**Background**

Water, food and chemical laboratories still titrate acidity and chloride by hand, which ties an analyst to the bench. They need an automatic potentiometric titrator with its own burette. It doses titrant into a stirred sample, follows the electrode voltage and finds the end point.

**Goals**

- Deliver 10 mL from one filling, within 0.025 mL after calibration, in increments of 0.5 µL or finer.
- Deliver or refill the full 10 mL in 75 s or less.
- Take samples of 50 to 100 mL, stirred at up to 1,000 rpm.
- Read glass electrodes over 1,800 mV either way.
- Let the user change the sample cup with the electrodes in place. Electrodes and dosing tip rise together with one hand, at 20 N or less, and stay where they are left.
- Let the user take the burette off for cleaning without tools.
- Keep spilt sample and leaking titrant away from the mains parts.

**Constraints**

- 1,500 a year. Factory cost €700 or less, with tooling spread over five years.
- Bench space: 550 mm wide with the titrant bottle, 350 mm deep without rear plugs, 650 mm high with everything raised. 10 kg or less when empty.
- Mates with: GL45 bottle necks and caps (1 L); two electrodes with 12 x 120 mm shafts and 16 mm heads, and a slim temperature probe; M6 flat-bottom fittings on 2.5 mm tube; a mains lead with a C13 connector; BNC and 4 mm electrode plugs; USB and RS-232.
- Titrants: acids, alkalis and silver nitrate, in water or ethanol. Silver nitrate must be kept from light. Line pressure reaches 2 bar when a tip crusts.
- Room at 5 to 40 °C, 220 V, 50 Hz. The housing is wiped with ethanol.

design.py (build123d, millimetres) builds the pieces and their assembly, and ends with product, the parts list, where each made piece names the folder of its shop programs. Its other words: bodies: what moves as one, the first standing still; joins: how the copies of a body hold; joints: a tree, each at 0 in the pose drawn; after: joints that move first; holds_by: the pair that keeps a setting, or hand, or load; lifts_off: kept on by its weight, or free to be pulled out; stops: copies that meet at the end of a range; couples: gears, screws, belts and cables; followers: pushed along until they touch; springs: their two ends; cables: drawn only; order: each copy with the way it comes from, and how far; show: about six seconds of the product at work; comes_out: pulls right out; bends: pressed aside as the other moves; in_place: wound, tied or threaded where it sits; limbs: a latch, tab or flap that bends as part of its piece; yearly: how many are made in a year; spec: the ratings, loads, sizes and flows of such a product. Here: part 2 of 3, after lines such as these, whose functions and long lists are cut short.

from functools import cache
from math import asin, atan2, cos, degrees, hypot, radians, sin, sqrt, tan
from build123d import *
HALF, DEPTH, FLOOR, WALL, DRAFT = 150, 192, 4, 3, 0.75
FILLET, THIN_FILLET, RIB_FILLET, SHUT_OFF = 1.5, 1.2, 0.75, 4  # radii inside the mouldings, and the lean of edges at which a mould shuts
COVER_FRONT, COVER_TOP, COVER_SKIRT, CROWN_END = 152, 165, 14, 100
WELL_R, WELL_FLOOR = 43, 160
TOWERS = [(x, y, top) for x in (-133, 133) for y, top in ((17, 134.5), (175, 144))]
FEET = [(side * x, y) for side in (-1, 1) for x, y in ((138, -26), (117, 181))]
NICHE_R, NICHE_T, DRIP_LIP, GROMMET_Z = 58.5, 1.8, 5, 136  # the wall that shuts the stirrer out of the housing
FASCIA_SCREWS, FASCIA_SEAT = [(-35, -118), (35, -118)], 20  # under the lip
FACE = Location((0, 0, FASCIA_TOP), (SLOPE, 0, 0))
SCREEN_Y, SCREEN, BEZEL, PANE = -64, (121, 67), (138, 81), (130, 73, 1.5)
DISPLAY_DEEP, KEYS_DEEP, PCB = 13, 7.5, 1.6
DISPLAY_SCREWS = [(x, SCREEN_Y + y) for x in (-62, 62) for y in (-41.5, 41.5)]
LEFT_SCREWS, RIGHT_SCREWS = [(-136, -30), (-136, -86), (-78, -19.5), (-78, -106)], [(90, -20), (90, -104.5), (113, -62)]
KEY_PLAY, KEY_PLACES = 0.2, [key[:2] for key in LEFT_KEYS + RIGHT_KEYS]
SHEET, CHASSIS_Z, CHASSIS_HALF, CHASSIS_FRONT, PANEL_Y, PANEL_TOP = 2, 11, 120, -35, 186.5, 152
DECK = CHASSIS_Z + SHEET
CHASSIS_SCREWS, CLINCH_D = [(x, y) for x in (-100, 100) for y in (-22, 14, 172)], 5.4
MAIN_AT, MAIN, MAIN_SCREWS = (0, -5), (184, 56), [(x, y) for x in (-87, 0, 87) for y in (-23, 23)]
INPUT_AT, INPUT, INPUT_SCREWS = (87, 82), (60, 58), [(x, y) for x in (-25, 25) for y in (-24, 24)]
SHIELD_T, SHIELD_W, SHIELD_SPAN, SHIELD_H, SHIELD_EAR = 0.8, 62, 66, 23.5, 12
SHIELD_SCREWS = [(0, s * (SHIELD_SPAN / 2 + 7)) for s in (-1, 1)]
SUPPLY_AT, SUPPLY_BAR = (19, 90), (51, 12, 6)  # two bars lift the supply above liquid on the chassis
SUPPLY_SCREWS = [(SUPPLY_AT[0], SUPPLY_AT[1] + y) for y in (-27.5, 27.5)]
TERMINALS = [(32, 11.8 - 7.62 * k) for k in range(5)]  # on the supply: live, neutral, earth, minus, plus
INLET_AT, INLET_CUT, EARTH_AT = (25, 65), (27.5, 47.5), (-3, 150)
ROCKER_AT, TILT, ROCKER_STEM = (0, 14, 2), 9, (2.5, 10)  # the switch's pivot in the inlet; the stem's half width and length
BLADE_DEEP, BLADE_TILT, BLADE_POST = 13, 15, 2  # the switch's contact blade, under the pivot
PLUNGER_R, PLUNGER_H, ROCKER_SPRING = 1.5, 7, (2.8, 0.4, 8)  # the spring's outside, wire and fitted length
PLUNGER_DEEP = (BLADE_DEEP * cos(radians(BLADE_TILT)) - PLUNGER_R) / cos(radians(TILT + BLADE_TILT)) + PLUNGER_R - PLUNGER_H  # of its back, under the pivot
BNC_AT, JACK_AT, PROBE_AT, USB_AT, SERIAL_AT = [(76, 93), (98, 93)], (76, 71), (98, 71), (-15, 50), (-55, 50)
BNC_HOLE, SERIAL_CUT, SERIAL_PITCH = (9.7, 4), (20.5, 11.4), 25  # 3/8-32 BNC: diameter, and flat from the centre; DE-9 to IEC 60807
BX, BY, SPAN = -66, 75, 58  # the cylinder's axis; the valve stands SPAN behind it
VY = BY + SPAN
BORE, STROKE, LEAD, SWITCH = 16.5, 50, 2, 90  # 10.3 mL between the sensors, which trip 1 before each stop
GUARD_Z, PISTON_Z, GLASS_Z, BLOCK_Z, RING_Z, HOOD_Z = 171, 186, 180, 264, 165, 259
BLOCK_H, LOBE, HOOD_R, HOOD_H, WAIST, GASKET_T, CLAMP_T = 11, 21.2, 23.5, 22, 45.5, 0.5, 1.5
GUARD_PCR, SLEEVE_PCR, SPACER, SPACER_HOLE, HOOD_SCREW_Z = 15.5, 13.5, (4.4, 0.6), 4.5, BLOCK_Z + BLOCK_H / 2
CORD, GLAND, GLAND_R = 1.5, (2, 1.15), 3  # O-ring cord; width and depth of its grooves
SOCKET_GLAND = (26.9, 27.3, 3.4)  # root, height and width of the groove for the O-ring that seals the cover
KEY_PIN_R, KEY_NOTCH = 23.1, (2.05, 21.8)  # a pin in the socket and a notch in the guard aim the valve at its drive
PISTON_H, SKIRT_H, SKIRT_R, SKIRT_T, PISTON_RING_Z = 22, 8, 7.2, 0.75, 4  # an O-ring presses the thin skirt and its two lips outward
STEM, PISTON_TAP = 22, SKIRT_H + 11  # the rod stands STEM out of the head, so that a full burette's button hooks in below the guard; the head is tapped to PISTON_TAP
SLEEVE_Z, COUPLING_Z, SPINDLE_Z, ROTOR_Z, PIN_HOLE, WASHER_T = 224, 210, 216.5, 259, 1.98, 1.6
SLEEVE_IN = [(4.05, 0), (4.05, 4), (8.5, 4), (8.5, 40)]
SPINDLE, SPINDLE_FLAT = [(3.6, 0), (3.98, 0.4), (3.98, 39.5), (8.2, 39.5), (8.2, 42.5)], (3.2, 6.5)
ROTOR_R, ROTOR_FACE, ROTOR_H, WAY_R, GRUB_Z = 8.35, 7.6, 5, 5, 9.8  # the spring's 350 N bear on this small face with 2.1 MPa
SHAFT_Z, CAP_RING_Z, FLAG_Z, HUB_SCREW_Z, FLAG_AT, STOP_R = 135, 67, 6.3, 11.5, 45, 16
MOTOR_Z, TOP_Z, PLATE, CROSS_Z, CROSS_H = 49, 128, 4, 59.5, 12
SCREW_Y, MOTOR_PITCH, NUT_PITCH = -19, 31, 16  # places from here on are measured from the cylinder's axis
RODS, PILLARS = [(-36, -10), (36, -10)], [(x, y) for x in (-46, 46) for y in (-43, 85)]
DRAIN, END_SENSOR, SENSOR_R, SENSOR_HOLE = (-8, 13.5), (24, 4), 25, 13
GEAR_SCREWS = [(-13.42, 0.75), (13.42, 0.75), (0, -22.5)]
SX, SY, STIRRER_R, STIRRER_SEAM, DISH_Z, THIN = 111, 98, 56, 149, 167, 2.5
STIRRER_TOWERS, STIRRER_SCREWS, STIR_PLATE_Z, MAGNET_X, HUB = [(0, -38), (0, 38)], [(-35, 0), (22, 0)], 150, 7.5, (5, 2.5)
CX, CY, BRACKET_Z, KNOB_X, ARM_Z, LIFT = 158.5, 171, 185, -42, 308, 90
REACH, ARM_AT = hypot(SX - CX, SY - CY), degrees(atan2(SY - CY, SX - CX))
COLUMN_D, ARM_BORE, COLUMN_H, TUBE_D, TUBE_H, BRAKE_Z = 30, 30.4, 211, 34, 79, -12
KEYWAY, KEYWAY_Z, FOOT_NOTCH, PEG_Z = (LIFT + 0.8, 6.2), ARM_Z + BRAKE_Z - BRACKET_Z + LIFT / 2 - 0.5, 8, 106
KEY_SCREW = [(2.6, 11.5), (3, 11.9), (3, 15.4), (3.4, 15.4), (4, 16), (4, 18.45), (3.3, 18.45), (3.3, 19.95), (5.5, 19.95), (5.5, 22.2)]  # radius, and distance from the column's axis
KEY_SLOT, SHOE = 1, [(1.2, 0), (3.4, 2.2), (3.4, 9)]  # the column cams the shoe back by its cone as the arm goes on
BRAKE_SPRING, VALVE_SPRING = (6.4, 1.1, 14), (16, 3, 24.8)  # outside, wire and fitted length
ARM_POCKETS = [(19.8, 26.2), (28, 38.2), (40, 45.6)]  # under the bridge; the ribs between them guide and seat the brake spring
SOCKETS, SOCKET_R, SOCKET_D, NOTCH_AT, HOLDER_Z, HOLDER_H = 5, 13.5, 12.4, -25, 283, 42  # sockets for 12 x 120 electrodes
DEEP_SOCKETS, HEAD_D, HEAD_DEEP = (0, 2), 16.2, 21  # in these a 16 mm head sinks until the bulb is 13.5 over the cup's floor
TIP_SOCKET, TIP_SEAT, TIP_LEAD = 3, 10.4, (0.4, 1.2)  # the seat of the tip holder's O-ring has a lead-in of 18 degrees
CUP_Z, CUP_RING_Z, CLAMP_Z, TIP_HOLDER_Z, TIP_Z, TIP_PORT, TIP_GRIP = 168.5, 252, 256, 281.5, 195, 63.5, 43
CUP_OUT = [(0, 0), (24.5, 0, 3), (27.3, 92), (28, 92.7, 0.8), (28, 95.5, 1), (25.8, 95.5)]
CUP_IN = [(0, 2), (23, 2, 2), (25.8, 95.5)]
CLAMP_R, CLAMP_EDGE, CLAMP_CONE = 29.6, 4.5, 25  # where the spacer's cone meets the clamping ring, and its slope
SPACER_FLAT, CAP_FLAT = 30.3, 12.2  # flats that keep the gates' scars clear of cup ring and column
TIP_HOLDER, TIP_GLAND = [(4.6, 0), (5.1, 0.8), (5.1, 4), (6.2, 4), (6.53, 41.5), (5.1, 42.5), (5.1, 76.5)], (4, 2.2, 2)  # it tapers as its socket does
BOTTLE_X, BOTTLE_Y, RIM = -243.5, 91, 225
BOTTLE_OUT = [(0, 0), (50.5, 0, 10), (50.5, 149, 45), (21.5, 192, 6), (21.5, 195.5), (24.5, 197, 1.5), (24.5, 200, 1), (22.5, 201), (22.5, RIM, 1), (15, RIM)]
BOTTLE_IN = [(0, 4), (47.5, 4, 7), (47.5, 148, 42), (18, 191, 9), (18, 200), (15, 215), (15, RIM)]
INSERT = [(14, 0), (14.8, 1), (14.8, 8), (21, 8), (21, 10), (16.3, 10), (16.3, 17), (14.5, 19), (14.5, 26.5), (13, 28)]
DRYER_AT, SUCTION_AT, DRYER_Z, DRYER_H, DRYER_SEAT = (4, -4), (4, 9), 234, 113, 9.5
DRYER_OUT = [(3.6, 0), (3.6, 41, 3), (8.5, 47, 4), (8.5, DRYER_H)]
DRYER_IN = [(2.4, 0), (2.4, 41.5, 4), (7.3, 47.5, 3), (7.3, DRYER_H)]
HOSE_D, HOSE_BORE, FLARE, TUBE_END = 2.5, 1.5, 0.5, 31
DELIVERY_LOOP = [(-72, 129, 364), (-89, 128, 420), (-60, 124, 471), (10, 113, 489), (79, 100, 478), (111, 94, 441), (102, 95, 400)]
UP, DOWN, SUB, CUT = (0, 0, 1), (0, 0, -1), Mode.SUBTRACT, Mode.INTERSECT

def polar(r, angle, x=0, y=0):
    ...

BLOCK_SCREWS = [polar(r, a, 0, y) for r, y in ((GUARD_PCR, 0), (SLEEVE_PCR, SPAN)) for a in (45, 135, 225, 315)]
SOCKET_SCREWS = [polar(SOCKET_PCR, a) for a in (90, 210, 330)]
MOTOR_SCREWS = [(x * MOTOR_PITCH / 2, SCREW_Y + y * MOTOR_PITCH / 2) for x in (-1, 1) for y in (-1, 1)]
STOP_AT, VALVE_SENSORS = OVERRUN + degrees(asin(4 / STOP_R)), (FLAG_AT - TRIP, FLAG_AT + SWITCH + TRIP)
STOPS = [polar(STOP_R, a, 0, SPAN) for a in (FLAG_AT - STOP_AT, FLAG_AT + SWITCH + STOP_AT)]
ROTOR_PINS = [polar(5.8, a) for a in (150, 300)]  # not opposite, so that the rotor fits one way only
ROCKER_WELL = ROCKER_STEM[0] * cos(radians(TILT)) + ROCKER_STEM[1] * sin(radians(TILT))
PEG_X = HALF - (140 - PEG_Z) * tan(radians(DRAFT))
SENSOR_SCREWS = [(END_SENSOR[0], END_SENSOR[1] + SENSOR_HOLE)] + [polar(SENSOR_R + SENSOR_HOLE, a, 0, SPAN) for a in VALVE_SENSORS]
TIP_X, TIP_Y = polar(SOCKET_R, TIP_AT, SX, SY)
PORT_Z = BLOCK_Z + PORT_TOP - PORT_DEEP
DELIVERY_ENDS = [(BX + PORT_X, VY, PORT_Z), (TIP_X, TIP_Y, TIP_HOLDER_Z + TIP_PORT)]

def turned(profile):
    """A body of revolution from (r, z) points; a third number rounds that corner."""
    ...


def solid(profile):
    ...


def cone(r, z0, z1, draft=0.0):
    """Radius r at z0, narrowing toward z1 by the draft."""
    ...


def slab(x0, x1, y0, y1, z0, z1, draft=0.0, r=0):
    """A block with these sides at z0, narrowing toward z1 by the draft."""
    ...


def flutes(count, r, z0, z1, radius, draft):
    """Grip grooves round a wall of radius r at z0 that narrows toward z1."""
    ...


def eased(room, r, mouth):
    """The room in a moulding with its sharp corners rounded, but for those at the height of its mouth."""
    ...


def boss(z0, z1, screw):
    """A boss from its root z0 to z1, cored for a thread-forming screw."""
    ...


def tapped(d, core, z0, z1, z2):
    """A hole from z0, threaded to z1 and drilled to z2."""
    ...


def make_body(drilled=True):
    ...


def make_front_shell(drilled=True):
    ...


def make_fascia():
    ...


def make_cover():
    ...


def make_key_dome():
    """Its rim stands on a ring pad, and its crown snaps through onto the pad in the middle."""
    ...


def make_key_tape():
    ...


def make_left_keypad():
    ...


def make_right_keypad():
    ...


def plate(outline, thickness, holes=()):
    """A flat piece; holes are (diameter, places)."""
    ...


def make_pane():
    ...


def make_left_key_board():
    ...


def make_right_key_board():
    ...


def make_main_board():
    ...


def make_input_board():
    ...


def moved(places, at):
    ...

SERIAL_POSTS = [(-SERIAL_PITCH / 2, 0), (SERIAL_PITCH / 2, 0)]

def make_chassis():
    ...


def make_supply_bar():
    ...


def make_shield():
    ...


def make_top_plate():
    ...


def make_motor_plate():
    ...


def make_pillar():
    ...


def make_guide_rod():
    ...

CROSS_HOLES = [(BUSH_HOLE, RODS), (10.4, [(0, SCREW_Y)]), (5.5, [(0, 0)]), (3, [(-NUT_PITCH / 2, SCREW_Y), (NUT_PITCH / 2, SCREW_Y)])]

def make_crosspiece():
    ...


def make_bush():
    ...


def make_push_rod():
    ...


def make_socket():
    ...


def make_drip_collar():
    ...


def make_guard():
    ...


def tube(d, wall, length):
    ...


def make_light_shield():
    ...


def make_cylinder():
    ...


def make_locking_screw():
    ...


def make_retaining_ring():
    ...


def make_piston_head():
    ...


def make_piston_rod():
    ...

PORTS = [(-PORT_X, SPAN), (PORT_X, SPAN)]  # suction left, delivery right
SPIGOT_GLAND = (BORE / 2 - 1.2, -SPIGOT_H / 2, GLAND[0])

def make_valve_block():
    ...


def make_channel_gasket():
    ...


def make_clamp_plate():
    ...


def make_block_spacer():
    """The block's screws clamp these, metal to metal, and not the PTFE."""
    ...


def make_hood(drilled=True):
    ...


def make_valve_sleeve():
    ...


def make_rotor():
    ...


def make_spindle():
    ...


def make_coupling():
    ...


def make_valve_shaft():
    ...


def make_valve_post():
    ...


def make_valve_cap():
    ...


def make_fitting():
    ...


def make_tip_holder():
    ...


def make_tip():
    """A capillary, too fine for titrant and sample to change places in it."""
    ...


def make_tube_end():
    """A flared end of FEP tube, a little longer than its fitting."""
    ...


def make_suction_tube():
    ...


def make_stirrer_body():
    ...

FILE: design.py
def make_platform():
    r, top = STIRRER_R, DISH_Z - STIRRER_SEAM
    with BuildPart() as platform:
        add(turned([(r - THIN, 0), (r, 0, 0.5), (r - 0.2, top + 1, 0.8), (r - 2, top + 1), (r - 3.5, top), (0, top), (0, top - THIN), (r - THIN - 0.2, top - THIN, 1)]))
        with Locations(STIRRER_TOWERS):
            add(boss(top - THIN, STIR_PLATE_Z + SHEET - STIRRER_SEAM, 3.5))
        with Locations((-19, -40)):  # the small ring mark at the front
            add(Pos(0, 0, top - 0.5) * tube(6, 1.2, 1), mode=SUB)
    return platform.part


STIR_HOLES = [(4, STIRRER_TOWERS), (6.1, [(0, 0)]), (2.2, [(-8.5, 0), (8.5, 0)])]


def make_stirrer_plate():
    return plate(RectangleRounded(28, 88, 10), SHEET, STIR_HOLES)


def make_magnet_carrier(drilled=True):
    reach, screw_z = HUB
    with BuildPart() as carrier:  # one magnet has its north pole up, the other its south
        add(slab(-2.2, 2.2, -reach, reach, 4, 0, 1))
        with Locations((-MAGNET_X, 0), (MAGNET_X, 0)):
            add(cone(6.8, 4, 10.5, 1))
        add(slab(-MAGNET_X, MAGNET_X, -reach, reach, 4, 6))
        with Locations((-MAGNET_X, 0), (MAGNET_X, 0)):
            add(cone(5.1, 11, 5.5, 0.6), mode=SUB)
        add(cone(1.05, 0, 5), mode=SUB)
        if drilled:
            add(Pos(0, 0, screw_z) * Rot(-90, 0, 0) * cone(1, 0, reach), mode=SUB)
    return carrier.part


# ---------------------------------------------------------------- stand
def make_bracket():
    high = BRACKET_Z - COVER_TOP
    skirt_room = cone(13.4, -WALL, -84, -0.65) - slab(-30, -5.6, -30, 30, -84, -WALL, -0.55)
    foot_room = slab(KNOB_X - 11.4, 9, -11.4, 11.4, -high, -WALL, 0.6, 11.3) - slab(-7.8, 30, -30, 30, -84, -WALL, -0.55) - Pos(KNOB_X, 0) * cone(7.9, -WALL, -high, 0.6)
    with BuildPart() as bracket:
        add(cone(TUBE_D / 2, 0, -84, 0.65))
        add(slab(KNOB_X - 14, 9, -14, 14, 0, -high, 0.6, 13.9))
        add([eased(skirt_room, THIN_FILLET, -84), eased(foot_room, THIN_FILLET, -high)], mode=SUB)  # a web between them closes the skirt, and its fork straddles the peg
        add(slab(-12, -3, -3.8, 3.8, -84, PEG_Z + 6 - BRACKET_Z, 2.5), mode=SUB)
        add(slab(-30, HALF + 1.1 - CX, -30, 30, -100, -high, 0.55), mode=SUB)  # the skirt hangs beside the housing
        add([cone(12.85, 0, 40, 0.5), Rot(0, 0, ARM_AT) * slab(-14.6, -12, -3.02, 3.02, 0, 3, 1)])  # spigot and key for the column
        add(eased(cone(10.5, 40, 0, 0.6), THIN_FILLET, 40), mode=SUB)
        with Locations((KNOB_X, 0)):
            add([eased(cone(5.8, -high, -WALL, 0.6), THIN_FILLET, -high), cone(2.75, -WALL, 0)], mode=SUB)
    return bracket.part


def make_backing_plate():
    """It carries the stand's stud under the cover, and a boss keeps it from turning."""
    x, y, _ = TOWERS[-1]
    return plate(Pos(4, 2) * RectangleRounded(48, 27, 3), SHEET, [(5, [(0, 0)]), (8.5, [(x - CX - KNOB_X, y - CY)])])


def make_knob():
    with BuildPart() as knob:
        add(turned([(3, 0), (5.2, 0), (5.4, 9), (6.7, 9), (7.9, 2.5), (8.8, 0), (10.6, 0), (10.5, 1.5), (9.5, 3.5), (7.8, 15, 0.8), (6.2, 15), (5.8, 14.3), (0, 14.3), (0, 12), (2.45, 12), (2.5, 8), (3, 8)]))
        add(flutes(24, 9.5, 3.6, 15.5, 0.6, 8.4), mode=SUB)
    return knob.part


def make_knob_insert():
    return turned([(2.5, 0), (3, 0), (3, -8), (2.5, -8)])


def make_column():
    with BuildPart() as column:
        add(tube(COLUMN_D, 2, COLUMN_H))
        with BuildSketch(Plane.YZ), Locations((0, KEYWAY_Z)):
            SlotCenterToCenter(*KEYWAY, rotation=90)
        extrude(amount=COLUMN_D, mode=SUB)
        with BuildSketch(Plane.YZ):  # for the bracket's key
            SlotCenterToCenter(FOOT_NOTCH, KEYWAY[1], rotation=90)
        extrude(amount=COLUMN_D, mode=SUB)
    return column.part


def make_stop_tube():
    return tube(TUBE_D, (TUBE_D - ARM_BORE) / 2, TUBE_H)


def make_column_cap():
    with BuildPart() as cap:
        add(turned([(10.5, -6.5), (12.55, -6.5), (12.75, -5.5), (12.85, 0), (12, 0), (11.6, 22.5, 1), (6, 24.6, 20), (0, 25), (0, 22.8), (5.5, 22.4, 18), (9.5, 20.8, 1), (9.9, 0)]))
        add(slab(-6, 6, CAP_FLAT, 14, 0, -6.5, -DRAFT), mode=SUB)
    return cap.part


def lead_opening():
    with BuildPart() as opening:
        add(slab(REACH - 40, REACH - 20, -7.9, 7.9, 0, -22, DRAFT, 6))
        extrude(opening.faces().sort_by(Axis.Z)[0], 11, taper=SHUT_OFF)
    return opening.part


def bridges(half, z0, z1, draft):
    """The two places where the arm's walls cross the head's collar."""
    return [slab(-40, -15, y - half, y + half, z0, z1, draft) for y in (-11, 11)]


def make_arm(machined=True):
    with BuildSketch(Plane.XY.offset(-33)) as plan:
        Circle(20 + 15 * tan(radians(DRAFT)))
        with Locations((REACH, 0)):
            Circle(26.8)
        with Locations((REACH / 2, 0)):
            Rectangle(REACH, 20.6)
        fillet(plan.vertices().filter_by(lambda v: abs(abs(v.Y) - 10.3) < 0.1), 7)
    with BuildPart() as sleeve_room:
        add(cone(17.5, -50, -THIN, DRAFT))
        with PolarLocations(0, 6):  # lands that ride on the column and rest on the stop tube
            add(slab(13, 19, -1.5, 1.5, -THIN, BRACKET_Z + TUBE_H - ARM_Z, DRAFT), mode=SUB)
        add(slab(-19, 19, -5.5, 5.5, -THIN, -18, DRAFT), mode=SUB)
    with BuildPart() as arm:
        extrude(plan.sketch, 33, taper=DRAFT)
        add(slab(-30, REACH - 31, -30, 30, -33, -18, 3), mode=SUB)
        add(cone(20, -18, -50, DRAFT))
        add([lead_opening(), *[eased(slab(*ends, -7.5, 7.5, -18, -THIN, DRAFT), THIN_FILLET, -18) for ends in ARM_POCKETS]], mode=SUB)
        with Locations((REACH, 0)):
            groove = turned([(27, -41.5, RIB_FILLET), (28.8, -41.5, RIB_FILLET), (29, -33), (26.8, -33)]) - bridges(4, -33, -42, -1)
            add(cone(32, -44, -33) - groove)  # the threaded collar stands free of the head
            add([turned([(26.8, -44), (29, -44), (28.8, -35.5), (27, -35.5)]) & bridge for bridge in bridges(2.2, -44, -35, 1)], mode=SUB)
            add(solid([(25.8, -44), (24.4, -38), (24.1, -27.5, THIN_FILLET), (22, -27.5), (22, -25), (23.7, -25), (23.7, -23), (24.1, 0)]), mode=SUB)
        with BuildSketch(Plane((REACH, 0, 0), z_dir=(*polar(1, NOTCH_AT - ARM_AT), 0), x_dir=(*polar(1, NOTCH_AT - ARM_AT + 90), 0)).offset(22.5)) as notch:
            Polygon((-3.6, -22), (3.6, -22), (4, 1), (-4, 1), align=None)
            fillet(notch.vertices().group_by(Axis.Y)[0], 3.3)
        extrude(amount=5, mode=SUB)
        add([eased(sleeve_room.part, RIB_FILLET, -50), cone(14.7, -50, 0, DRAFT)], mode=SUB)
        if machined:
            add(cone(ARM_BORE / 2, -50, 0), mode=SUB)
            add(Pos(0, 0, BRAKE_Z) * Rot(0, 90, 0) * tapped(8, 7, -21, 0, 30), mode=SUB)
    return arm.part


def make_brake_shoe():
    return solid(SHOE)


def make_key_screw():
    """Its head seats on the arm, and its plain pin runs in the column's keyway."""
    top = KEY_SCREW[-1][1]
    with BuildPart() as key:
        add(solid(KEY_SCREW))
        add(slab(-6, 6, -KEY_SLOT / 2, KEY_SLOT / 2, top - KEY_SLOT, top), mode=SUB)
    return key.part


def make_holder():
    with BuildPart() as holder:
        add(cone(23.5, THIN, HOLDER_H, 0.55))
        for r, at, turn in ((SOCKET_D / 2 + 0.05, SOCKET_R, 0), (7.3, 22, 0), (2.7, 21.8, 180 / SOCKETS)):
            with PolarLocations(at, SOCKETS, turn):
                add(cone(r, THIN, HOLDER_H, -0.5), mode=SUB)
        add(cone(23.65, 0, THIN))
        add(cone(3.6, 0, HOLDER_H, -0.5), mode=SUB)
        with PolarLocations(19.3, SOCKETS, 180 / SOCKETS):  # they drain through the deck
            add(cone(1.9, 0, HOLDER_H, -0.5), mode=SUB)
        for k in range(SOCKETS):
            with Locations(polar(SOCKET_R, 360 * k / SOCKETS)):
                add(cone((TIP_SEAT if k == TIP_SOCKET else SOCKET_D) / 2, 0, THIN), mode=SUB)
                if k == TIP_SOCKET:
                    add(solid([(TIP_SEAT / 2, THIN - TIP_LEAD[1]), (TIP_SEAT / 2 + TIP_LEAD[0], THIN)]), mode=SUB)
                if k in DEEP_SOCKETS:
                    add(cone(HEAD_D / 2, HOLDER_H - HEAD_DEEP, HOLDER_H, -0.5), mode=SUB)
    return holder.part


def make_cup_ring():
    with BuildPart() as ring:
        add(turned([(28.9, 0), (33, 0), (34.7, 2.5), (35, 20.5), (35, 22.5, 0.8), (32, 22.5), (32, 11), (31, 11), (30.9, 4), (28.8, 4)]))
        add(flutes(72, 35, 19, -0.5, 0.7, 0.9), mode=SUB)
    return ring.part


def on_cone(r):
    return r, CLAMP_EDGE + (CLAMP_R - r) * tan(radians(CLAMP_CONE))


def make_spacer():
    """It bears on the head, and its cone closes the clamping ring."""
    top = ARM_Z - 44 - CLAMP_Z
    with BuildPart() as spacer:
        add(turned([on_cone(28.8), on_cone(30.3), (30.75, on_cone(30.3)[1]), (30.7, top), (28.85, top)]))
        add(slab(SPACER_FLAT, 32, -8, 8, on_cone(30.3)[1], top, -DRAFT), mode=SUB)
    return spacer.part


def make_clamping_ring():
    """A springy split ring, locked 0.7 under the cup's rim; half a turn of the cup ring gives it room to open."""
    with BuildPart() as ring:
        add(turned([(28.6, 0), (CLAMP_R - 0.05, 0), on_cone(CLAMP_R), on_cone(28.05), (CUP_OUT[2][0], CLAMP_EDGE), (CUP_OUT[2][0], CLAMP_EDGE - 0.3)]))
        add(slab(25, 32, -1.5, 1.5, 0, 6, 1), mode=SUB)
    return ring.part


def make_cup():
    return turned(CUP_OUT + CUP_IN[-2::-1])


# ---------------------------------------------------------------- bottle
def make_bottle():
    return turned(BOTTLE_OUT + BOTTLE_IN[-2::-1])


def make_bottle_cap():
    with BuildPart() as cap:
        add(turned([(22.5, 0), (26.9, 0), (27, 1), (26.9, 4), (26.5, 5), (26.1, 25.6, 1.5), (17, 25.6), (17, 23.6), (22.5, 23.6)]))
        add(flutes(40, 26.5, 5.5, 26, 1.4, 1.1), mode=SUB)
    return cap.part


def make_bottle_gasket():
    return tube(42, 5.9, 1)


def make_bottle_insert():
    with BuildPart() as insert:
        add(solid(INSERT))
        with Locations(DRYER_AT):
            add(tapped(DRYER_SEAT, 4, 28, DRYER_Z - RIM + 7, 0), mode=SUB)
        with Locations(SUCTION_AT):
            add(cone(HOSE_D / 2, 0, 28), mode=SUB)
    return insert.part


def make_drying_tube():
    return turned(DRYER_OUT + DRYER_IN[::-1])


def make_plug():
    with BuildPart() as plug:
        add(turned([(5.8, -6), (7.1, -6), (7.5, -5), (7.5, 0), (9.5, 0), (9.5, 1.8), (2, 2.6), (1.4, 7.5), (0, 7.5), (0, 0), (5.8, 0)]))
        with BuildSketch(Plane.XZ):
            with BuildLine():
                Spline((0, 6.8), (8, 10), (15, 8), (14.5, 2.3), (9, 0.9))  # tether
            trace(line_width=1.1)
        extrude(amount=1.2, both=True)
        with Locations((-3.8, 0)):
            add(cone(0.8, -1, 4), mode=SUB)  # vent
    return plug.part


# ---------------------------------------------------------------- bought
def screw(d, length, head_d, head_h, kind="button"):
    k, r, tip = head_h, head_d / 2, 0.8 * d if kind == "tapping" else 0.12 * d
    head = {"button": [(r, 0.15 * k), (0.91 * r, 0.4 * k), (0.41 * r, k)], "cap": [(r, k)]}.get(kind, [(r, 0.5 * k), (0.65 * r, k)])
    with BuildPart() as body:
        add(solid([(0.1 * d if kind == "tapping" else 0.38 * d, -length), (d / 2, tip - length), (d / 2, 0), (r, 0), *head]))
        with BuildSketch(Plane.XY.offset(k)):
            if kind in ("button", "cap"):
                RegularPolygon(0.35 * d, 6)
            else:
                Rectangle(d, 0.22 * d)
                Rectangle(0.22 * d, d)
        extrude(amount=-0.55 * k, mode=SUB)
    return body.part


def set_screw(d, length):
    with BuildPart() as body:
        add(solid([(0.42 * d, -length), (d / 2, 0.08 * d - length), (d / 2, 0)]))
        with BuildSketch():
            RegularPolygon(0.29 * d, 6)
        extrude(amount=-0.3 * d, mode=SUB)
    return body.part


def nut(d, flats, high):
    return plate(RegularPolygon(flats / 2, 6, major_radius=False), high, [(d, [(0, 0)])])


def stud(d, length):
    return solid([(d / 2, 0), (d / 2, length - 0.12 * d), (0.38 * d, length)])


def make_channel_ring():
    with BuildPart() as ring:
        for y, turn in ((0, 180), (SPAN, 0)):
            with Locations(Location((0, y, 0), (0, 0, turn))):
                Torus(GLAND_R, CORD / 2, major_angle=180, align=None)
        with Locations((-GLAND_R, SPAN / 2), (GLAND_R, SPAN / 2)):
            Cylinder(CORD / 2, SPAN, rotation=(90, 0, 0))
    return ring.part


def make_stepper():
    with BuildPart() as motor:
        add(slab(-21.15, 21.15, -21.15, 21.15, -34, 0))
        chamfer(motor.edges().filter_by(Axis.Z), 4.5)
        add(cone(11, 0, 2))
        add(cone(4.05, -20, 2), mode=SUB)
        with GridLocations(MOTOR_PITCH, MOTOR_PITCH, 2, 2):
            add(cone(1.5, -4.5, 0), mode=SUB)
    return motor.part


def make_lead_nut():
    with BuildPart() as body:
        add(turned([(4, -10), (5.1, -10), (5.1, 0), (11, 0), (11, 3.5), (5.1, 3.5), (5.1, 5), (4, 5)]))
        with PolarLocations(NUT_PITCH / 2, 4):
            add(cone(1.75, 0, 3.5), mode=SUB)
    return body.part


def make_gear_motor():
    with BuildPart() as motor:
        with Locations((0, -7)):
            add(solid([(17.25, -57.3), (17.25, -26.5), (18.5, -26.5), (18.5, 0)]))
        add([slab(x - 0.25, x + 0.25, -8.5, -5.5, -63.3, -57.3) for x in (-12, 12)])
        add(cone(6, 0, 6))
        add(cone(3.03, -6, 6), mode=SUB)
        with Locations(GEAR_SCREWS):
            add(cone(1.5, -3, 0), mode=SUB)
    return motor.part


def make_stir_motor():
    with BuildPart() as motor:
        add(solid([(12.2, -12.3), (12.2, 0), (3, 0), (3, 1.2)]))
        add([slab(x - 0.15, x + 0.15, -1, 1, -14.8, -12.3) for x in (-8, 8)])
        add(cone(1.02, -2.2, 2), mode=SUB)
        with Locations((-8.5, 0), (8.5, 0)):
            add(cone(1, -3, 0), mode=SUB)
    return motor.part


def make_supply():
    with BuildPart() as supply:
        add([slab(-39, 25, -25.5, 25.5, 0, 28), slab(25, 39, -25.5, 25.5, 0, 1.5), slab(25, 37, -23.25, 16.35, 0, 15)])
        with Locations(TERMINALS):
            add([cone(2.7, 15, 17.5), slab(-7, 5, 3.06, 4.55, 15, 23), slab(-7, 5, -4.55, -3.06, 15, 23)])
        with Locations((-7, 0)), GridLocations(8, 8, 6, 4):
            add(cone(2.5, 27, 28), mode=SUB)
        with GridLocations(55, 0, 2, 1):
            add(cone(1.5, 0, 2), mode=SUB)
    return supply.part


def make_inlet():
    with BuildPart() as inlet:  # IEC C14
        add([slab(-15.5, 15.5, -25.75, 25.75, 0, 3, r=2), slab(-13.55, 13.55, -23.55, 23.55, -24, 0, r=2.3)])
        add([slab(-12.3, 12.3, -21.8, -5.2, -13.5, 3, r=3), slab(-9.6, 9.6, 7.5, 20.5, -6, 3), slab(-12, 12, -3.7, 4.3, 2, 3)], mode=SUB)
        for x, y in ((-7, -15.5), (7, -15.5), (0, -11.5)):
            add(slab(x - 1, x + 1, y - 2, y + 2, -14, 1.5))
        add([slab(x - 0.4, x + 0.4, y - 2.4, y + 2.4, -32, -24) for x, y in ((-7, -15.5), (7, -15.5), (0, -11.5), (-4, 17.5), (4, 17.5))])
        with BuildSketch(Plane.XZ):
            Polygon((-13.25, -9), (13.25, -9), (14.3, -2.1), (-14.3, -2.1), align=None)  # snaps behind the panel
        extrude(amount=4, both=True)
        with Locations(ROCKER_AT):  # the switch's well, whose walls stop the rocker's stem, and the eyes for its pivot
            add([slab(-ROCKER_WELL, ROCKER_WELL, -3, 3, -BLADE_DEEP - BLADE_POST, 0), Rot(90, 0, 0) * cone(0.65, -8, 8)], mode=SUB)
    return inlet.part


def make_rocker():
    half, long = ROCKER_STEM
    with BuildPart() as rocker:
        add([slab(-8.2, 8.2, -6.3, 6.3, -3, 3), slab(-half, half, -half, half, -long, 0), Rot(90, 0, 0) * cone(0.6, -7.8, 7.8)])
        add(cone(PLUNGER_R + 0.05, -long, ROCKER_SPRING[2] - PLUNGER_DEEP), mode=SUB)
    return rocker.part


def make_rocker_plunger():
    with BuildPart() as plunger:
        add(cone(PLUNGER_R, PLUNGER_R - PLUNGER_H, 0))
        with Locations((0, 0, PLUNGER_R - PLUNGER_H)):
            Sphere(PLUNGER_R)
    return plunger.part


def make_contact_blade():
    half = ROCKER_WELL - 0.05
    end = -half * tan(radians(BLADE_TILT))
    with BuildPart() as blade:
        with BuildSketch(Plane.XZ):
            Polygon((0, 0), (0, -BLADE_POST), (0.4, -BLADE_POST), (0.4, -0.6), (half, end - 0.5), (half, end), align=None)
            mirror(about=Plane.YZ)
        extrude(amount=2.95, both=True)
    return blade.part


def make_serial_socket():
    with BuildPart() as socket:
        add([slab(-15.5, 15.5, -6.25, 6.25, 0, 1, r=1), slab(-8.2, 8.2, -4, 4, 1, 7, r=2), slab(-9.65, 9.65, -5.35, 5.35, -9, 0, r=2)])
        with Locations(SERIAL_POSTS):
            add(cone(1.55, 0, 1), mode=SUB)
    return socket.part


def make_jack_post():
    """4-40 UNC, for the thumbscrews of a D-sub plug."""
    with BuildPart() as post:
        with BuildSketch():
            RegularPolygon(4.75 / 2, 6, major_radius=False)
        extrude(amount=4.8)
        add(cone(2.85 / 2, 0.8, 5), mode=SUB)
        add(cone(2.85 / 2, -7.9, 0))
    return post.part


def round_socket(d, flange, out, bore):
    """A panel socket that a nut holds from behind."""
    return solid([(0.8, -13.5), (0.8, -10), (d / 2, -10), (d / 2, 0), (flange / 2, 0), (flange / 2, 2), (d / 2, 2), (d / 2, out)]) - cone(bore / 2, -6, out)


def make_bnc_socket():
    return round_socket(9.5, 12.7, 13, 8.3) - slab(BNC_HOLE[1] - 0.1, 6, -5, 5, -10, 0)


def make_grommet():
    return turned([(1.5, -1.5), (4, -1.5, 0.6), (4, 0), (2.5, 0), (2.5, 2), (4, 2), (4, 3.5, 0.6), (1.5, 3.5)])


def o_ring(bore, cord):
    return Torus((bore + cord) / 2, cord / 2)


def make_display():
    board = plate(Rectangle(140, 90), PCB, [(3.2, moved(DISPLAY_SCREWS, (0, -SCREEN_Y)))])
    with BuildPart() as display:
        add(board)
        add([slab(-66, 66, -37, 37, PCB, PCB + 7), slab(-10, 10, 30, 36, -6, 0)])
    return display.part


def make_sensor():
    return plate(Pos(7.5, 0) * Rectangle(25, 8), 5, [(3.2, [(SENSOR_HOLE, 0)])])


def make_stir_bar():
    return solid([(3.5, -10, 3), (3.5, 10, 3)])


def at(x, y, z, turn=0):
    return Location((x, y, z), (0, 0, turn))


FLIP, REAR = Rot(180, 0, 0), Location((0, PANEL_Y, 0), (90, 0, 0))  # REAR: x and height on the rear panel, z inward
BURETTE, VALVE, STIRRER, ARM, BOTTLE = at(BX, BY, 0), at(BX, VY, 0), at(SX, SY, 0), at(CX, CY, ARM_Z, ARM_AT), at(BOTTLE_X, BOTTLE_Y, 0)
RADIAL, SHIELD, SUPPLY = Rot(0, 90, 0), REAR * Pos(*INPUT_AT, SHEET), at(*SUPPLY_AT, DECK + SUPPLY_BAR[2], 90)
ON_TOP, LID_Z, SPRING_Z = TOP_Z + PLATE, BLOCK_Z + BLOCK_H + GASKET_T, SLEEVE_Z + SLEEVE_IN[1][1] + 2 * WASHER_T
PEG, SHOE_END = Pos(PEG_X, CY, PEG_Z) * Rot(0, 90 + DRAFT, 0), COLUMN_D / 2 + SHOE[-1][1]
MAINS = REAR * Pos(*INLET_AT) * Rot(0, 180, 0)
ROCKER = MAINS * Pos(ROCKER_AT) * Rot(0, -TILT, 0)

if __name__ == "__main__":
    m3x6, m3x8, m3x10, m3x20 = (screw(3, n, 5.7, 1.65) for n in (6, 8, 10, 20))
    m4x10, m4x12 = (screw(4, n, 7.6, 2.2) for n in (10, 12))
    case_screw, small_screw, board_screw = (screw(*size, "tapping") for size in ((3.5, 13, 6.6, 2.9), (2.9, 9.5, 5.5, 2.4), (2.2, 6.5, 4.2, 1.8)))
    fitting, sensor, pillar, guide_rod, bush = make_fitting(), make_sensor(), make_pillar(), make_guide_rod(), make_bush()
    key_dome, key_tape = make_key_dome(), make_key_tape()
    assembly = Compound(children=[
        make_body(),  # Body-1
        make_front_shell(),  # Front shell-1
        make_cover(),  # Cover-1
        FACE * make_fascia(),  # Fascia-1
        *[Pos(x, y, FLOOR) * solid([(6.7, -FLOOR), (8, 0)]) for x, y in FEET],  # Foot
        *[Pos(x, y, top - THIN) * FLIP * case_screw for x, y, top in TOWERS],  # Cover screw
        *[FACE * Pos(x, y, -FASCIA_SEAT - THIN) * FLIP * small_screw for x, y in FASCIA_SCREWS],  # Fascia screw
        Pos(SX, SY - NICHE_R + 0.1, GROMMET_Z) * Rot(90, 0, 0) * make_grommet(),  # Grommet-1
        PEG * screw(4, 8, 7, 4, "cap"),  # Stand peg-1
        PEG * Pos(0, 0, -WALL) * FLIP * nut(4, 7, 3.2),  # Peg nut-1
        FACE * Pos(0, SCREEN_Y, -WALL - PANE[2]) * make_pane(),  # Pane-1
        FACE * Pos(0, SCREEN_Y, -DISPLAY_DEEP - PCB) * make_display(),  # Display-1
        FACE * make_left_keypad(),  # Left keypad-1
        FACE * make_right_keypad(),  # Right keypad-1
        FACE * Pos(0, 0, -KEYS_DEEP - PCB) * make_left_key_board(),  # Left key board-1
        FACE * Pos(0, 0, -KEYS_DEEP - PCB) * make_right_key_board(),  # Right key board-1
        *[FACE * Pos(x, y, -KEYS_DEEP) * key_dome for x, y in KEY_PLACES],  # Key dome
        *[FACE * Pos(x, y, -KEYS_DEEP) * key_tape for x, y in KEY_PLACES],  # Key tape
        *[FACE * Pos(x, y, -DISPLAY_DEEP - PCB) * FLIP * small_screw for x, y in DISPLAY_SCREWS],  # Display screw
        *[FACE * Pos(x, y, -KEYS_DEEP - PCB) * FLIP * board_screw for x, y in LEFT_SCREWS + RIGHT_SCREWS],  # Key board screw
        make_chassis(),  # Chassis-1
        *[Pos(x, y, DECK) * turned([(2, -0.9), (CLINCH_D / 2, -0.9), (CLINCH_D / 2, 0), (3.95, 0), (3.95, 2), (2, 2)]) for x, y in CHASSIS_SCREWS],  # Chassis nut
        *[Pos(x, y, FLOOR) * FLIP * m4x12 for x, y in CHASSIS_SCREWS],  # Chassis screw
        *[Pos(x, y, CHASSIS_Z) * tube(4.2, 0.6, 8) for x, y in moved(MAIN_SCREWS, MAIN_AT)],  # Main standoff
        Pos(*MAIN_AT, CHASSIS_Z + 8) * make_main_board(),  # Main board-1
        *[Pos(x, y, CHASSIS_Z + 8 + PCB) * m3x6 for x, y in moved(MAIN_SCREWS, MAIN_AT)],  # Main board screw
        *[SHIELD * Pos(x, y, -SHEET) * tube(4.2, 0.6, 16) for x, y in INPUT_SCREWS],  # Input standoff
        SHIELD * Pos(0, 0, 14) * make_input_board(),  # Input board-1
        *[SHIELD * Pos(x, y, 14 + PCB) * m3x6 for x, y in INPUT_SCREWS],  # Input board screw
        SHIELD * make_shield(),  # Shield-1
        *[SHIELD * Pos(x, y, -SHEET) * stud(3, 8) for x, y in SHIELD_SCREWS],  # Shield stud
        *[SHIELD * Pos(x, y, SHIELD_T) * nut(3, 5.5, 2.4) for x, y in SHIELD_SCREWS],  # Shield nut
        SUPPLY * make_supply(),  # Power supply-1
        *[Pos(x, y, DECK) * make_supply_bar() for x, y in SUPPLY_SCREWS],  # Supply bar
        *[Pos(x, y, CHASSIS_Z - 0.5) * tube(7, 1.9, 0.5) for x, y in SUPPLY_SCREWS],  # Supply washer
        *[Pos(x, y, CHASSIS_Z - 0.5) * FLIP * m3x10 for x, y in SUPPLY_SCREWS],  # Supply screw
        MAINS * make_inlet(),  # Mains inlet-1
        ROCKER * make_rocker(),  # Mains rocker-1
        ROCKER * Pos(0, 0, -PLUNGER_DEEP) * tube(*ROCKER_SPRING),  # Rocker spring-1
        ROCKER * Pos(0, 0, -PLUNGER_DEEP) * make_rocker_plunger(),  # Rocker plunger-1
        MAINS * Pos(ROCKER_AT) * Pos(0, 0, -BLADE_DEEP) * make_contact_blade(),  # Contact blade-1
        Pos(*EARTH_AT, DECK) * plate(Pos(4, 0) * SlotOverall(16, 8), 0.8, [(4.3, [(0, 0)])]),  # Earth tag-1
        Pos(*EARTH_AT, DECK + 0.8) * tube(7.6, 1.75, 0.9),  # Earth lock washer-1
        Pos(*EARTH_AT, CHASSIS_Z) * stud(4, 10),  # Earth stud-1
        Pos(*EARTH_AT, DECK + 1.7) * nut(4, 7, 3.2),  # Earth nut-1
        *[REAR * Pos(x, z) * FLIP * make_bnc_socket() for x, z in BNC_AT],  # Electrode socket
        *[REAR * Pos(x, z, SHEET) * nut(9.5, 12.7, 2.2) for x, z in BNC_AT],  # Electrode socket nut
        REAR * Pos(*JACK_AT) * FLIP * round_socket(8, 11, 12, 4),  # Reference socket-1
        REAR * Pos(*PROBE_AT) * FLIP * round_socket(8, 11, 4, 3.6),  # Probe socket-1
        *[REAR * Pos(x, z, SHEET) * nut(8, 10, 2) for x, z in (JACK_AT, PROBE_AT)],  # Socket nut
        REAR * Pos(*USB_AT) * FLIP * round_socket(16, 20, 3, 11),  # USB socket-1
        REAR * Pos(*USB_AT, SHEET) * nut(16, 19, 3),  # USB socket nut-1
        REAR * Pos(*SERIAL_AT) * FLIP * make_serial_socket(),  # Serial socket-1
        *[REAR * Pos(*p, -1) * FLIP * make_jack_post() for p in moved(SERIAL_POSTS, SERIAL_AT)],  # Jack post
        *[REAR * Pos(*p, SHEET) * nut(2.85, 4.75, 1.6) for p in moved(SERIAL_POSTS, SERIAL_AT)],  # Serial nut
        *[BURETTE * Pos(x, y, DECK) * pillar for x, y in PILLARS],  # Pillar

        *[BURETTE * Pos(x, y, CHASSIS_Z) * FLIP * m4x10 for x, y in PILLARS],  # Pillar foot screw
        *[BURETTE * Pos(x, y, ON_TOP) * m4x12 for x, y in PILLARS],  # Pillar top screw
        BURETTE * Pos(0, 0, TOP_Z) * make_top_plate(),  # Top plate-1
        BURETTE * Pos(0, 0, MOTOR_Z) * make_motor_plate(),  # Motor plate-1
        *[BURETTE * Pos(x, y, MOTOR_Z + PLATE) * guide_rod for x, y in RODS],  # Guide rod
        *[BURETTE * Pos(x, y, MOTOR_Z) * FLIP * m4x12 for x, y in RODS],  # Rod foot screw
        *[BURETTE * Pos(x, y, ON_TOP) * m4x12 for x, y in RODS],  # Rod top screw
        BURETTE * Pos(0, SCREW_Y, MOTOR_Z) * make_stepper(),  # Stepper-1
        BURETTE * Pos(0, SCREW_Y, MOTOR_Z) * cone(4, -19.8, 80),  # Lead screw-1
        BURETTE * Pos(0, SCREW_Y, CROSS_Z + CROSS_H) * make_lead_nut(),  # Lead nut-1
        *[BURETTE * Pos(x, y, MOTOR_Z + PLATE) * m3x8 for x, y in MOTOR_SCREWS],  # Stepper screw
        BURETTE * Pos(0, 0, CROSS_Z) * make_crosspiece(),  # Crosspiece-1
        *[BURETTE * Pos(*p) * end * bush for end in (Pos(0, 0, MOTOR_Z + PLATE), Pos(0, 0, TOP_Z - STROKE) * FLIP) for p in RODS],  # Bush
        *[BURETTE * Pos(x, y, CROSS_Z + CROSS_H + 3.5) * screw(3, 10, 5.7, 1.65) for x, y in CROSS_HOLES[-1][1]],  # Lead nut screw
        BURETTE * Pos(0, 0, CROSS_Z + CROSS_H) * make_push_rod(),  # Push rod-1
        BURETTE * Pos(0, 0, CROSS_Z) * FLIP * screw(5, 20, 9.5, 2.75),  # Push rod screw-1
        *[BURETTE * at(*END_SENSOR, z, 90) * sensor for z in (MOTOR_Z + PLATE, TOP_Z - 5)],  # End sensor
        BURETTE * Pos(*SENSOR_SCREWS[0], MOTOR_Z + PLATE + 5) * m3x8,  # Sensor screw-1
        BURETTE * Pos(*SENSOR_SCREWS[0], TOP_Z - 5) * FLIP * m3x8,  # Sensor screw-2
        *[VALVE * at(*polar(SENSOR_R, a), ON_TOP, a) * sensor for a in VALVE_SENSORS],  # Valve sensor
        *[BURETTE * Pos(x, y, ON_TOP + 5) * m3x8 for x, y in SENSOR_SCREWS[1:]],  # Sensor screw
        BURETTE * Pos(0, 0, ON_TOP) * make_socket(),  # Socket-1
        BURETTE * Pos(0, 0, ON_TOP + SOCKET_GLAND[1]) * o_ring(53, 2.5),  # Socket ring-1
        BURETTE * Pos(0, KEY_PIN_R, GUARD_Z - 0.5) * cone(1, 0, 6),  # Key pin-1
        *[BURETTE * Pos(x, y, TOP_Z) * FLIP * m4x12 for x, y in SOCKET_SCREWS],  # Socket screw
        BURETTE * Pos(0, 0, ON_TOP) * make_drip_collar(),  # Drip collar-1
        BURETTE * Pos(*DRAIN, FLOOR) * tube(6, 1, TOP_Z - FLOOR - 1),  # Drain hose-1
        VALVE * Pos(0, 0, TOP_Z) * make_gear_motor(),  # Valve motor-1
        VALVE * at(0, 0, TOP_Z, FLAG_AT) * (cone(3, -5.8, 21) - slab(2.5, 4, -3, 3, 9, 21)),  # Valve motor shaft-1
        *[VALVE * Pos(x, y, ON_TOP) * m3x6 for x, y in GEAR_SCREWS],  # Valve motor screw
        *[BURETTE * Pos(x, y, TOP_Z) * cone(2, 0, 16) for x, y in STOPS],  # Stop pin
        VALVE * Pos(0, 0, SHAFT_Z) * make_valve_shaft(),  # Valve shaft-1
        VALVE * at(0, 0, SHAFT_Z + FLAG_Z, FLAG_AT) * RADIAL * Pos(0, 0, 22.5) * screw(4, 20, 7, 4, "cap"),  # Flag screw-1
        VALVE * at(0, 0, SHAFT_Z + HUB_SCREW_Z, FLAG_AT) * RADIAL * Pos(0, 0, 6.5) * set_screw(4, 4),  # Hub screw-1
        VALVE * Pos(0, 0, WELL_FLOOR) * make_valve_post(),  # Valve post-1
        VALVE * Pos(0, 0, SHAFT_Z + CAP_RING_Z) * o_ring(7.5, CORD),  # Cap ring-1
        VALVE * Pos(0, 0, 183) * make_valve_cap(),  # Valve cap-1
        BURETTE * Pos(0, 0, GUARD_Z) * make_guard(),  # Guard-1
        BURETTE * Pos(0, 0, RING_Z) * make_retaining_ring(),  # Retaining ring-1
        BURETTE * Pos(0, 0, GUARD_Z) * make_locking_screw(),  # Locking screw-1
        BURETTE * Pos(0, 0, GUARD_Z + 11) * make_light_shield(),  # Light shield-1
        BURETTE * Pos(0, 0, GLASS_Z - 0.45) * o_ring(17, CORD),  # Cylinder ring-1
        BURETTE * Pos(0, 0, GLASS_Z) * make_cylinder(),  # Cylinder-1
        BURETTE * Pos(0, 0, PISTON_Z) * make_piston_head(),  # Piston head-1
        BURETTE * Pos(0, 0, PISTON_Z - STEM) * make_piston_rod(),  # Piston rod-1
        BURETTE * Pos(0, 0, PISTON_Z + PISTON_RING_Z) * o_ring(11, 2),  # Piston ring-1
        BURETTE * Pos(0, 0, BLOCK_Z) * make_valve_block(),  # Valve block-1
        BURETTE * Pos(0, 0, BLOCK_Z + SPIGOT_GLAND[1]) * o_ring(14, CORD),  # Spigot ring-1
        *[BURETTE * Pos(x, y, BLOCK_Z) * make_block_spacer() for x, y in BLOCK_SCREWS],  # Block spacer
        BURETTE * Pos(0, 0, BLOCK_Z + BLOCK_H - GLAND[1] + CORD / 2) * make_channel_ring(),  # Channel ring-1
        BURETTE * Pos(0, 0, BLOCK_Z + BLOCK_H) * make_channel_gasket(),  # Channel gasket-1
        BURETTE * Pos(0, 0, LID_Z) * make_clamp_plate(),  # Clamp plate-1
        *[BURETTE * Pos(x, y, LID_Z + CLAMP_T) * m3x20 for x, y in BLOCK_SCREWS],  # Block screw
        BURETTE * Pos(0, 0, HOOD_Z) * make_hood(),  # Hood-1
        VALVE * Pos(0, HOOD_R - 0.1, HOOD_SCREW_Z) * Rot(-90, 0, 0) * small_screw,  # Hood screw-1
        VALVE * Pos(0, 0, SLEEVE_Z) * make_valve_sleeve(),  # Valve sleeve-1
        VALVE * Pos(0, 0, ROTOR_Z) * make_rotor(),  # Rotor-1
        VALVE * Pos(0, 0, SPINDLE_Z) * make_spindle(),  # Spindle-1
        *[VALVE * Pos(x, y, ROTOR_Z - 3) * cone(1, 0, 5) for x, y in ROTOR_PINS],  # Rotor pin
        VALVE * Pos(0, 0, SPRING_Z - 2 * WASHER_T) * tube(16, 3.8, WASHER_T),  # Thrust washer-1
        VALVE * Pos(0, 0, SPRING_Z - WASHER_T) * tube(16, 3.8, WASHER_T),  # Seat washer-1
        VALVE * Pos(0, 0, SPRING_Z) * tube(*VALVE_SPRING),  # Valve spring-1
        VALVE * Pos(0, 0, COUPLING_Z) * make_coupling(),  # Coupling-1
        VALVE * Pos(0, 0, COUPLING_Z + GRUB_Z) * RADIAL * Pos(0, 0, SPINDLE_FLAT[0] + 8) * set_screw(4, 8),  # Coupling screw-1
        *[BURETTE * Pos(x, y, PORT_Z + FLARE) * fitting for x, y in PORTS],  # Fitting
        Pos(TIP_X, TIP_Y, TIP_HOLDER_Z + TIP_PORT + FLARE) * fitting,  # Fitting-3
        make_suction_tube(),  # Suction tube-1
        *[Pos(p) * make_tube_end() for p in DELIVERY_ENDS],  # Delivery tube end
        Pos(TIP_X, TIP_Y, TIP_HOLDER_Z) * make_tip_holder(),  # Tip holder-1
        Pos(TIP_X, TIP_Y, TIP_HOLDER_Z + TIP_GLAND[1]) * o_ring(8, CORD),  # Tip ring-1
        Pos(TIP_X, TIP_Y, TIP_Z) * make_tip(),  # Tip-1
        STIRRER * make_stirrer_body(),  # Stirrer body-1
        STIRRER * Pos(0, 0, STIRRER_SEAM) * make_platform(),  # Platform-1
        STIRRER * Pos(0, 0, STIR_PLATE_Z) * make_stirrer_plate(),  # Stirrer plate-1
        STIRRER * Pos(0, 0, STIR_PLATE_Z) * make_stir_motor(),  # Stirrer motor-1
        STIRRER * Pos(0, 0, STIR_PLATE_Z) * cone(1, -2.1, 8),  # Stirrer motor shaft-1
        *[STIRRER * Pos(x, y, STIR_PLATE_Z + SHEET) * screw(2, 4, 4, 1.6, "pan") for x, y in STIR_HOLES[-1][1]],  # Stirrer motor screw
        STIRRER * Pos(0, 0, STIR_PLATE_Z + 3) * make_magnet_carrier(),  # Magnet carrier-1
        STIRRER * Pos(0, HUB[0], STIR_PLATE_Z + 3 + HUB[1]) * Rot(-90, 0, 0) * set_screw(2, 4),  # Carrier screw-1
        *[STIRRER * Pos(x, 0, STIR_PLATE_Z + 8.5) * cone(5, 0, 5) for x in (-MAGNET_X, MAGNET_X)],  # Magnet
        *[STIRRER * Pos(x, y, STIR_PLATE_Z - THIN) * FLIP * case_screw for x, y in STIRRER_TOWERS],  # Platform screw
        *[STIRRER * Pos(x, y, FLOOR) * FLIP * case_screw for x, y in STIRRER_SCREWS],  # Stirrer screw
        Pos(CX, CY, BRACKET_Z) * make_bracket(),  # Bracket-1
        Pos(CX + KNOB_X, CY, COVER_TOP - WALL - SHEET) * make_backing_plate(),  # Backing plate-1
        Pos(CX + KNOB_X, CY, COVER_TOP - WALL - SHEET) * stud(5, 30),  # Stand stud-1
        Pos(CX + KNOB_X, CY, COVER_TOP) * nut(5, 8, 4.7),  # Stud nut-1
        Pos(CX + KNOB_X, CY, BRACKET_Z) * make_knob(),  # Knob-1
        Pos(CX + KNOB_X, CY, BRACKET_Z) * FLIP * make_knob_insert(),  # Knob insert-1
        at(CX, CY, BRACKET_Z, ARM_AT + 180) * make_column(),  # Column-1
        Pos(CX, CY, BRACKET_Z) * make_stop_tube(),  # Stop tube-1
        Pos(CX, CY, BRACKET_Z + COLUMN_H) * make_column_cap(),  # Column cap-1
        ARM * make_arm(),  # Arm-1
        ARM * Pos(COLUMN_D / 2, 0, BRAKE_Z) * RADIAL * make_brake_shoe(),  # Brake shoe-1
        ARM * Pos(SHOE_END, 0, BRAKE_Z) * RADIAL * tube(*BRAKE_SPRING),  # Brake spring-1
        ARM * Pos(0, 0, BRAKE_Z) * Rot(0, -90, 0) * make_key_screw(),  # Key screw-1
        at(SX, SY, HOLDER_Z, NOTCH_AT) * make_holder(),  # Electrode holder-1
        STIRRER * Pos(0, 0, CUP_RING_Z) * make_cup_ring(),  # Cup ring-1
        STIRRER * Pos(0, 0, CLAMP_Z) * make_clamping_ring(),  # Clamping ring-1
        STIRRER * Pos(0, 0, CLAMP_Z) * make_spacer(),  # Spacer-1
        STIRRER * Pos(0, 0, CUP_Z) * make_cup(),  # Cup-1
        STIRRER * Pos(0, 0, CUP_Z + 5.5) * RADIAL * make_stir_bar(),  # Stir bar-1
        BOTTLE * make_bottle(),  # Bottle-1
        BOTTLE * Pos(0, 0, RIM) * make_bottle_gasket(),  # Bottle gasket-1
        BOTTLE * Pos(0, 0, RIM - 7) * make_bottle_insert(),  # Bottle insert-1
        BOTTLE * Pos(0, 0, RIM - 20.6) * make_bottle_cap(),  # Bottle cap-1
        BOTTLE * Pos(*DRYER_AT, DRYER_Z) * tube(10, 1.5, 12),  # Tube sleeve-1
        BOTTLE * Pos(*DRYER_AT, DRYER_Z) * make_drying_tube(),  # Drying tube-1
        BOTTLE * at(*DRYER_AT, DRYER_Z + DRYER_H, 25) * make_plug(),  # Plug-1
    ])


def copies(name, count):
    return [f"{name}-{k + 1}" for k in range(count)]


def put(name, way=UP, travel=20, count=1, **more):
    return {"put": copies(name, count) if isinstance(name, str) else name, "from": way, "travel": travel, **more}


def group(name, way, travel, *steps):
    return [{"group": name, "steps": list(steps)}, put(["@" + name], way, travel)]


def lead(*ends, d=3, finish="black plastic"):
    return {"d": d, "finish": finish, "through": [["frame", list(point), list(way)] for point, way in ends]}


def place(frame, *point):
    return list((frame * Pos(*point)).position)


def delivery_loop():
    first, last = (Vector(p) + (0, 0, TUBE_END) for p in DELIVERY_ENDS)
    points = [first, *map(Vector, DELIVERY_LOOP), last]
    ways = [UP, *(list((b - a).normalized()) for a, b in zip(points, points[2:])), DOWN]
    return zip(map(list, points), ways)


def screwed(name, on, x, y, z, pitch, turns):
    return {"name": name, "type": "screw", "on": on, "moves": name, "at": [x, y, z], "axis": UP, "pitch": pitch, "range": sorted([0, round(360 * turns)]), "comes_out": True}


GREY, BLUE, ORANGE, WHITE, STEEL = "#d4d5d9 plastic", "#1d4482 plastic", "#f57a08 plastic", "white plastic", "stainless steel 304"
ZINC, ALUMINIUM, GLASS = "galvanised steel DX51D", "aluminium 6061-T6", "borosilicate glass 3.3"
MADE = {
    ("ABS V0", GREY): ["Body", "Front shell", "Cover", "Fascia"], ("ABS", GREY): ["Bracket", "Arm", "Electrode holder", "Magnet carrier"], ("PVC", GREY): ["Stop tube"],
    ("ABS", BLUE): ["Stirrer body", "Platform", "Knob", "Valve post", "Valve cap"], ("PP", BLUE): ["Retaining ring", "Cup ring"],
    ("ABS", ORANGE): ["Column cap"], ("PP", ORANGE): ["Hood"], ("PP", "#1f35b5 plastic"): ["Bottle cap"], ("TPE", "#2f6fb5 plastic"): ["Plug"],
    ("PP", WHITE): ["Fitting", "Drip collar", "Spacer"], ("PP-GF30", "black plastic"): ["Locking screw"], ("acetal (POM)", WHITE): ["Brake shoe", "Key screw", "Clamping ring"],
    ("silicone", "#2a5a94 rubber"): ["Left keypad", "Right keypad"], ("phosphor bronze", "bronze"): ["Bush"],
    ("PTFE", WHITE): ["Valve block", "Channel gasket", "Piston head", "Tip holder", "Bottle insert", "Bottle gasket"], ("PEEK", "#b9a583 plastic"): ["Rotor"], ("PFA", "black plastic"): ["Tip"],
    ("PC", "clear"): ["Pane"], ("PC", "#b80d08 clear plastic"): ["Light shield"], (GLASS, "clear"): ["Cylinder", "Cup", "Drying tube"], ("amber glass", "#3a1404 glass"): ["Bottle"],
    (ZINC, "zinc steel"): ["Chassis", "Shield", "Stirrer plate", "Backing plate"], (ALUMINIUM, "aluminium"): ["Top plate", "Motor plate", "Pillar", "Supply bar"], (ALUMINIUM, "#c4c6cb paint"): ["Column"],
    (STEEL, "stainless steel"): ["Guard", "Socket", "Guide rod", "Push rod", "Piston rod", "Clamp plate", "Block spacer", "Valve sleeve", "Spindle", "Coupling", "Valve shaft", "Valve spring"],
    ("stainless steel 430", "stainless steel"): ["Crosspiece"],  # magnetic, for the end sensors
    ("spring steel", "steel"): ["Brake spring"], ("stainless spring steel 301", "nickel"): ["Key dome"], ("FR4", "green"): ["Main board", "Input board", "Left key board", "Right key board"]}
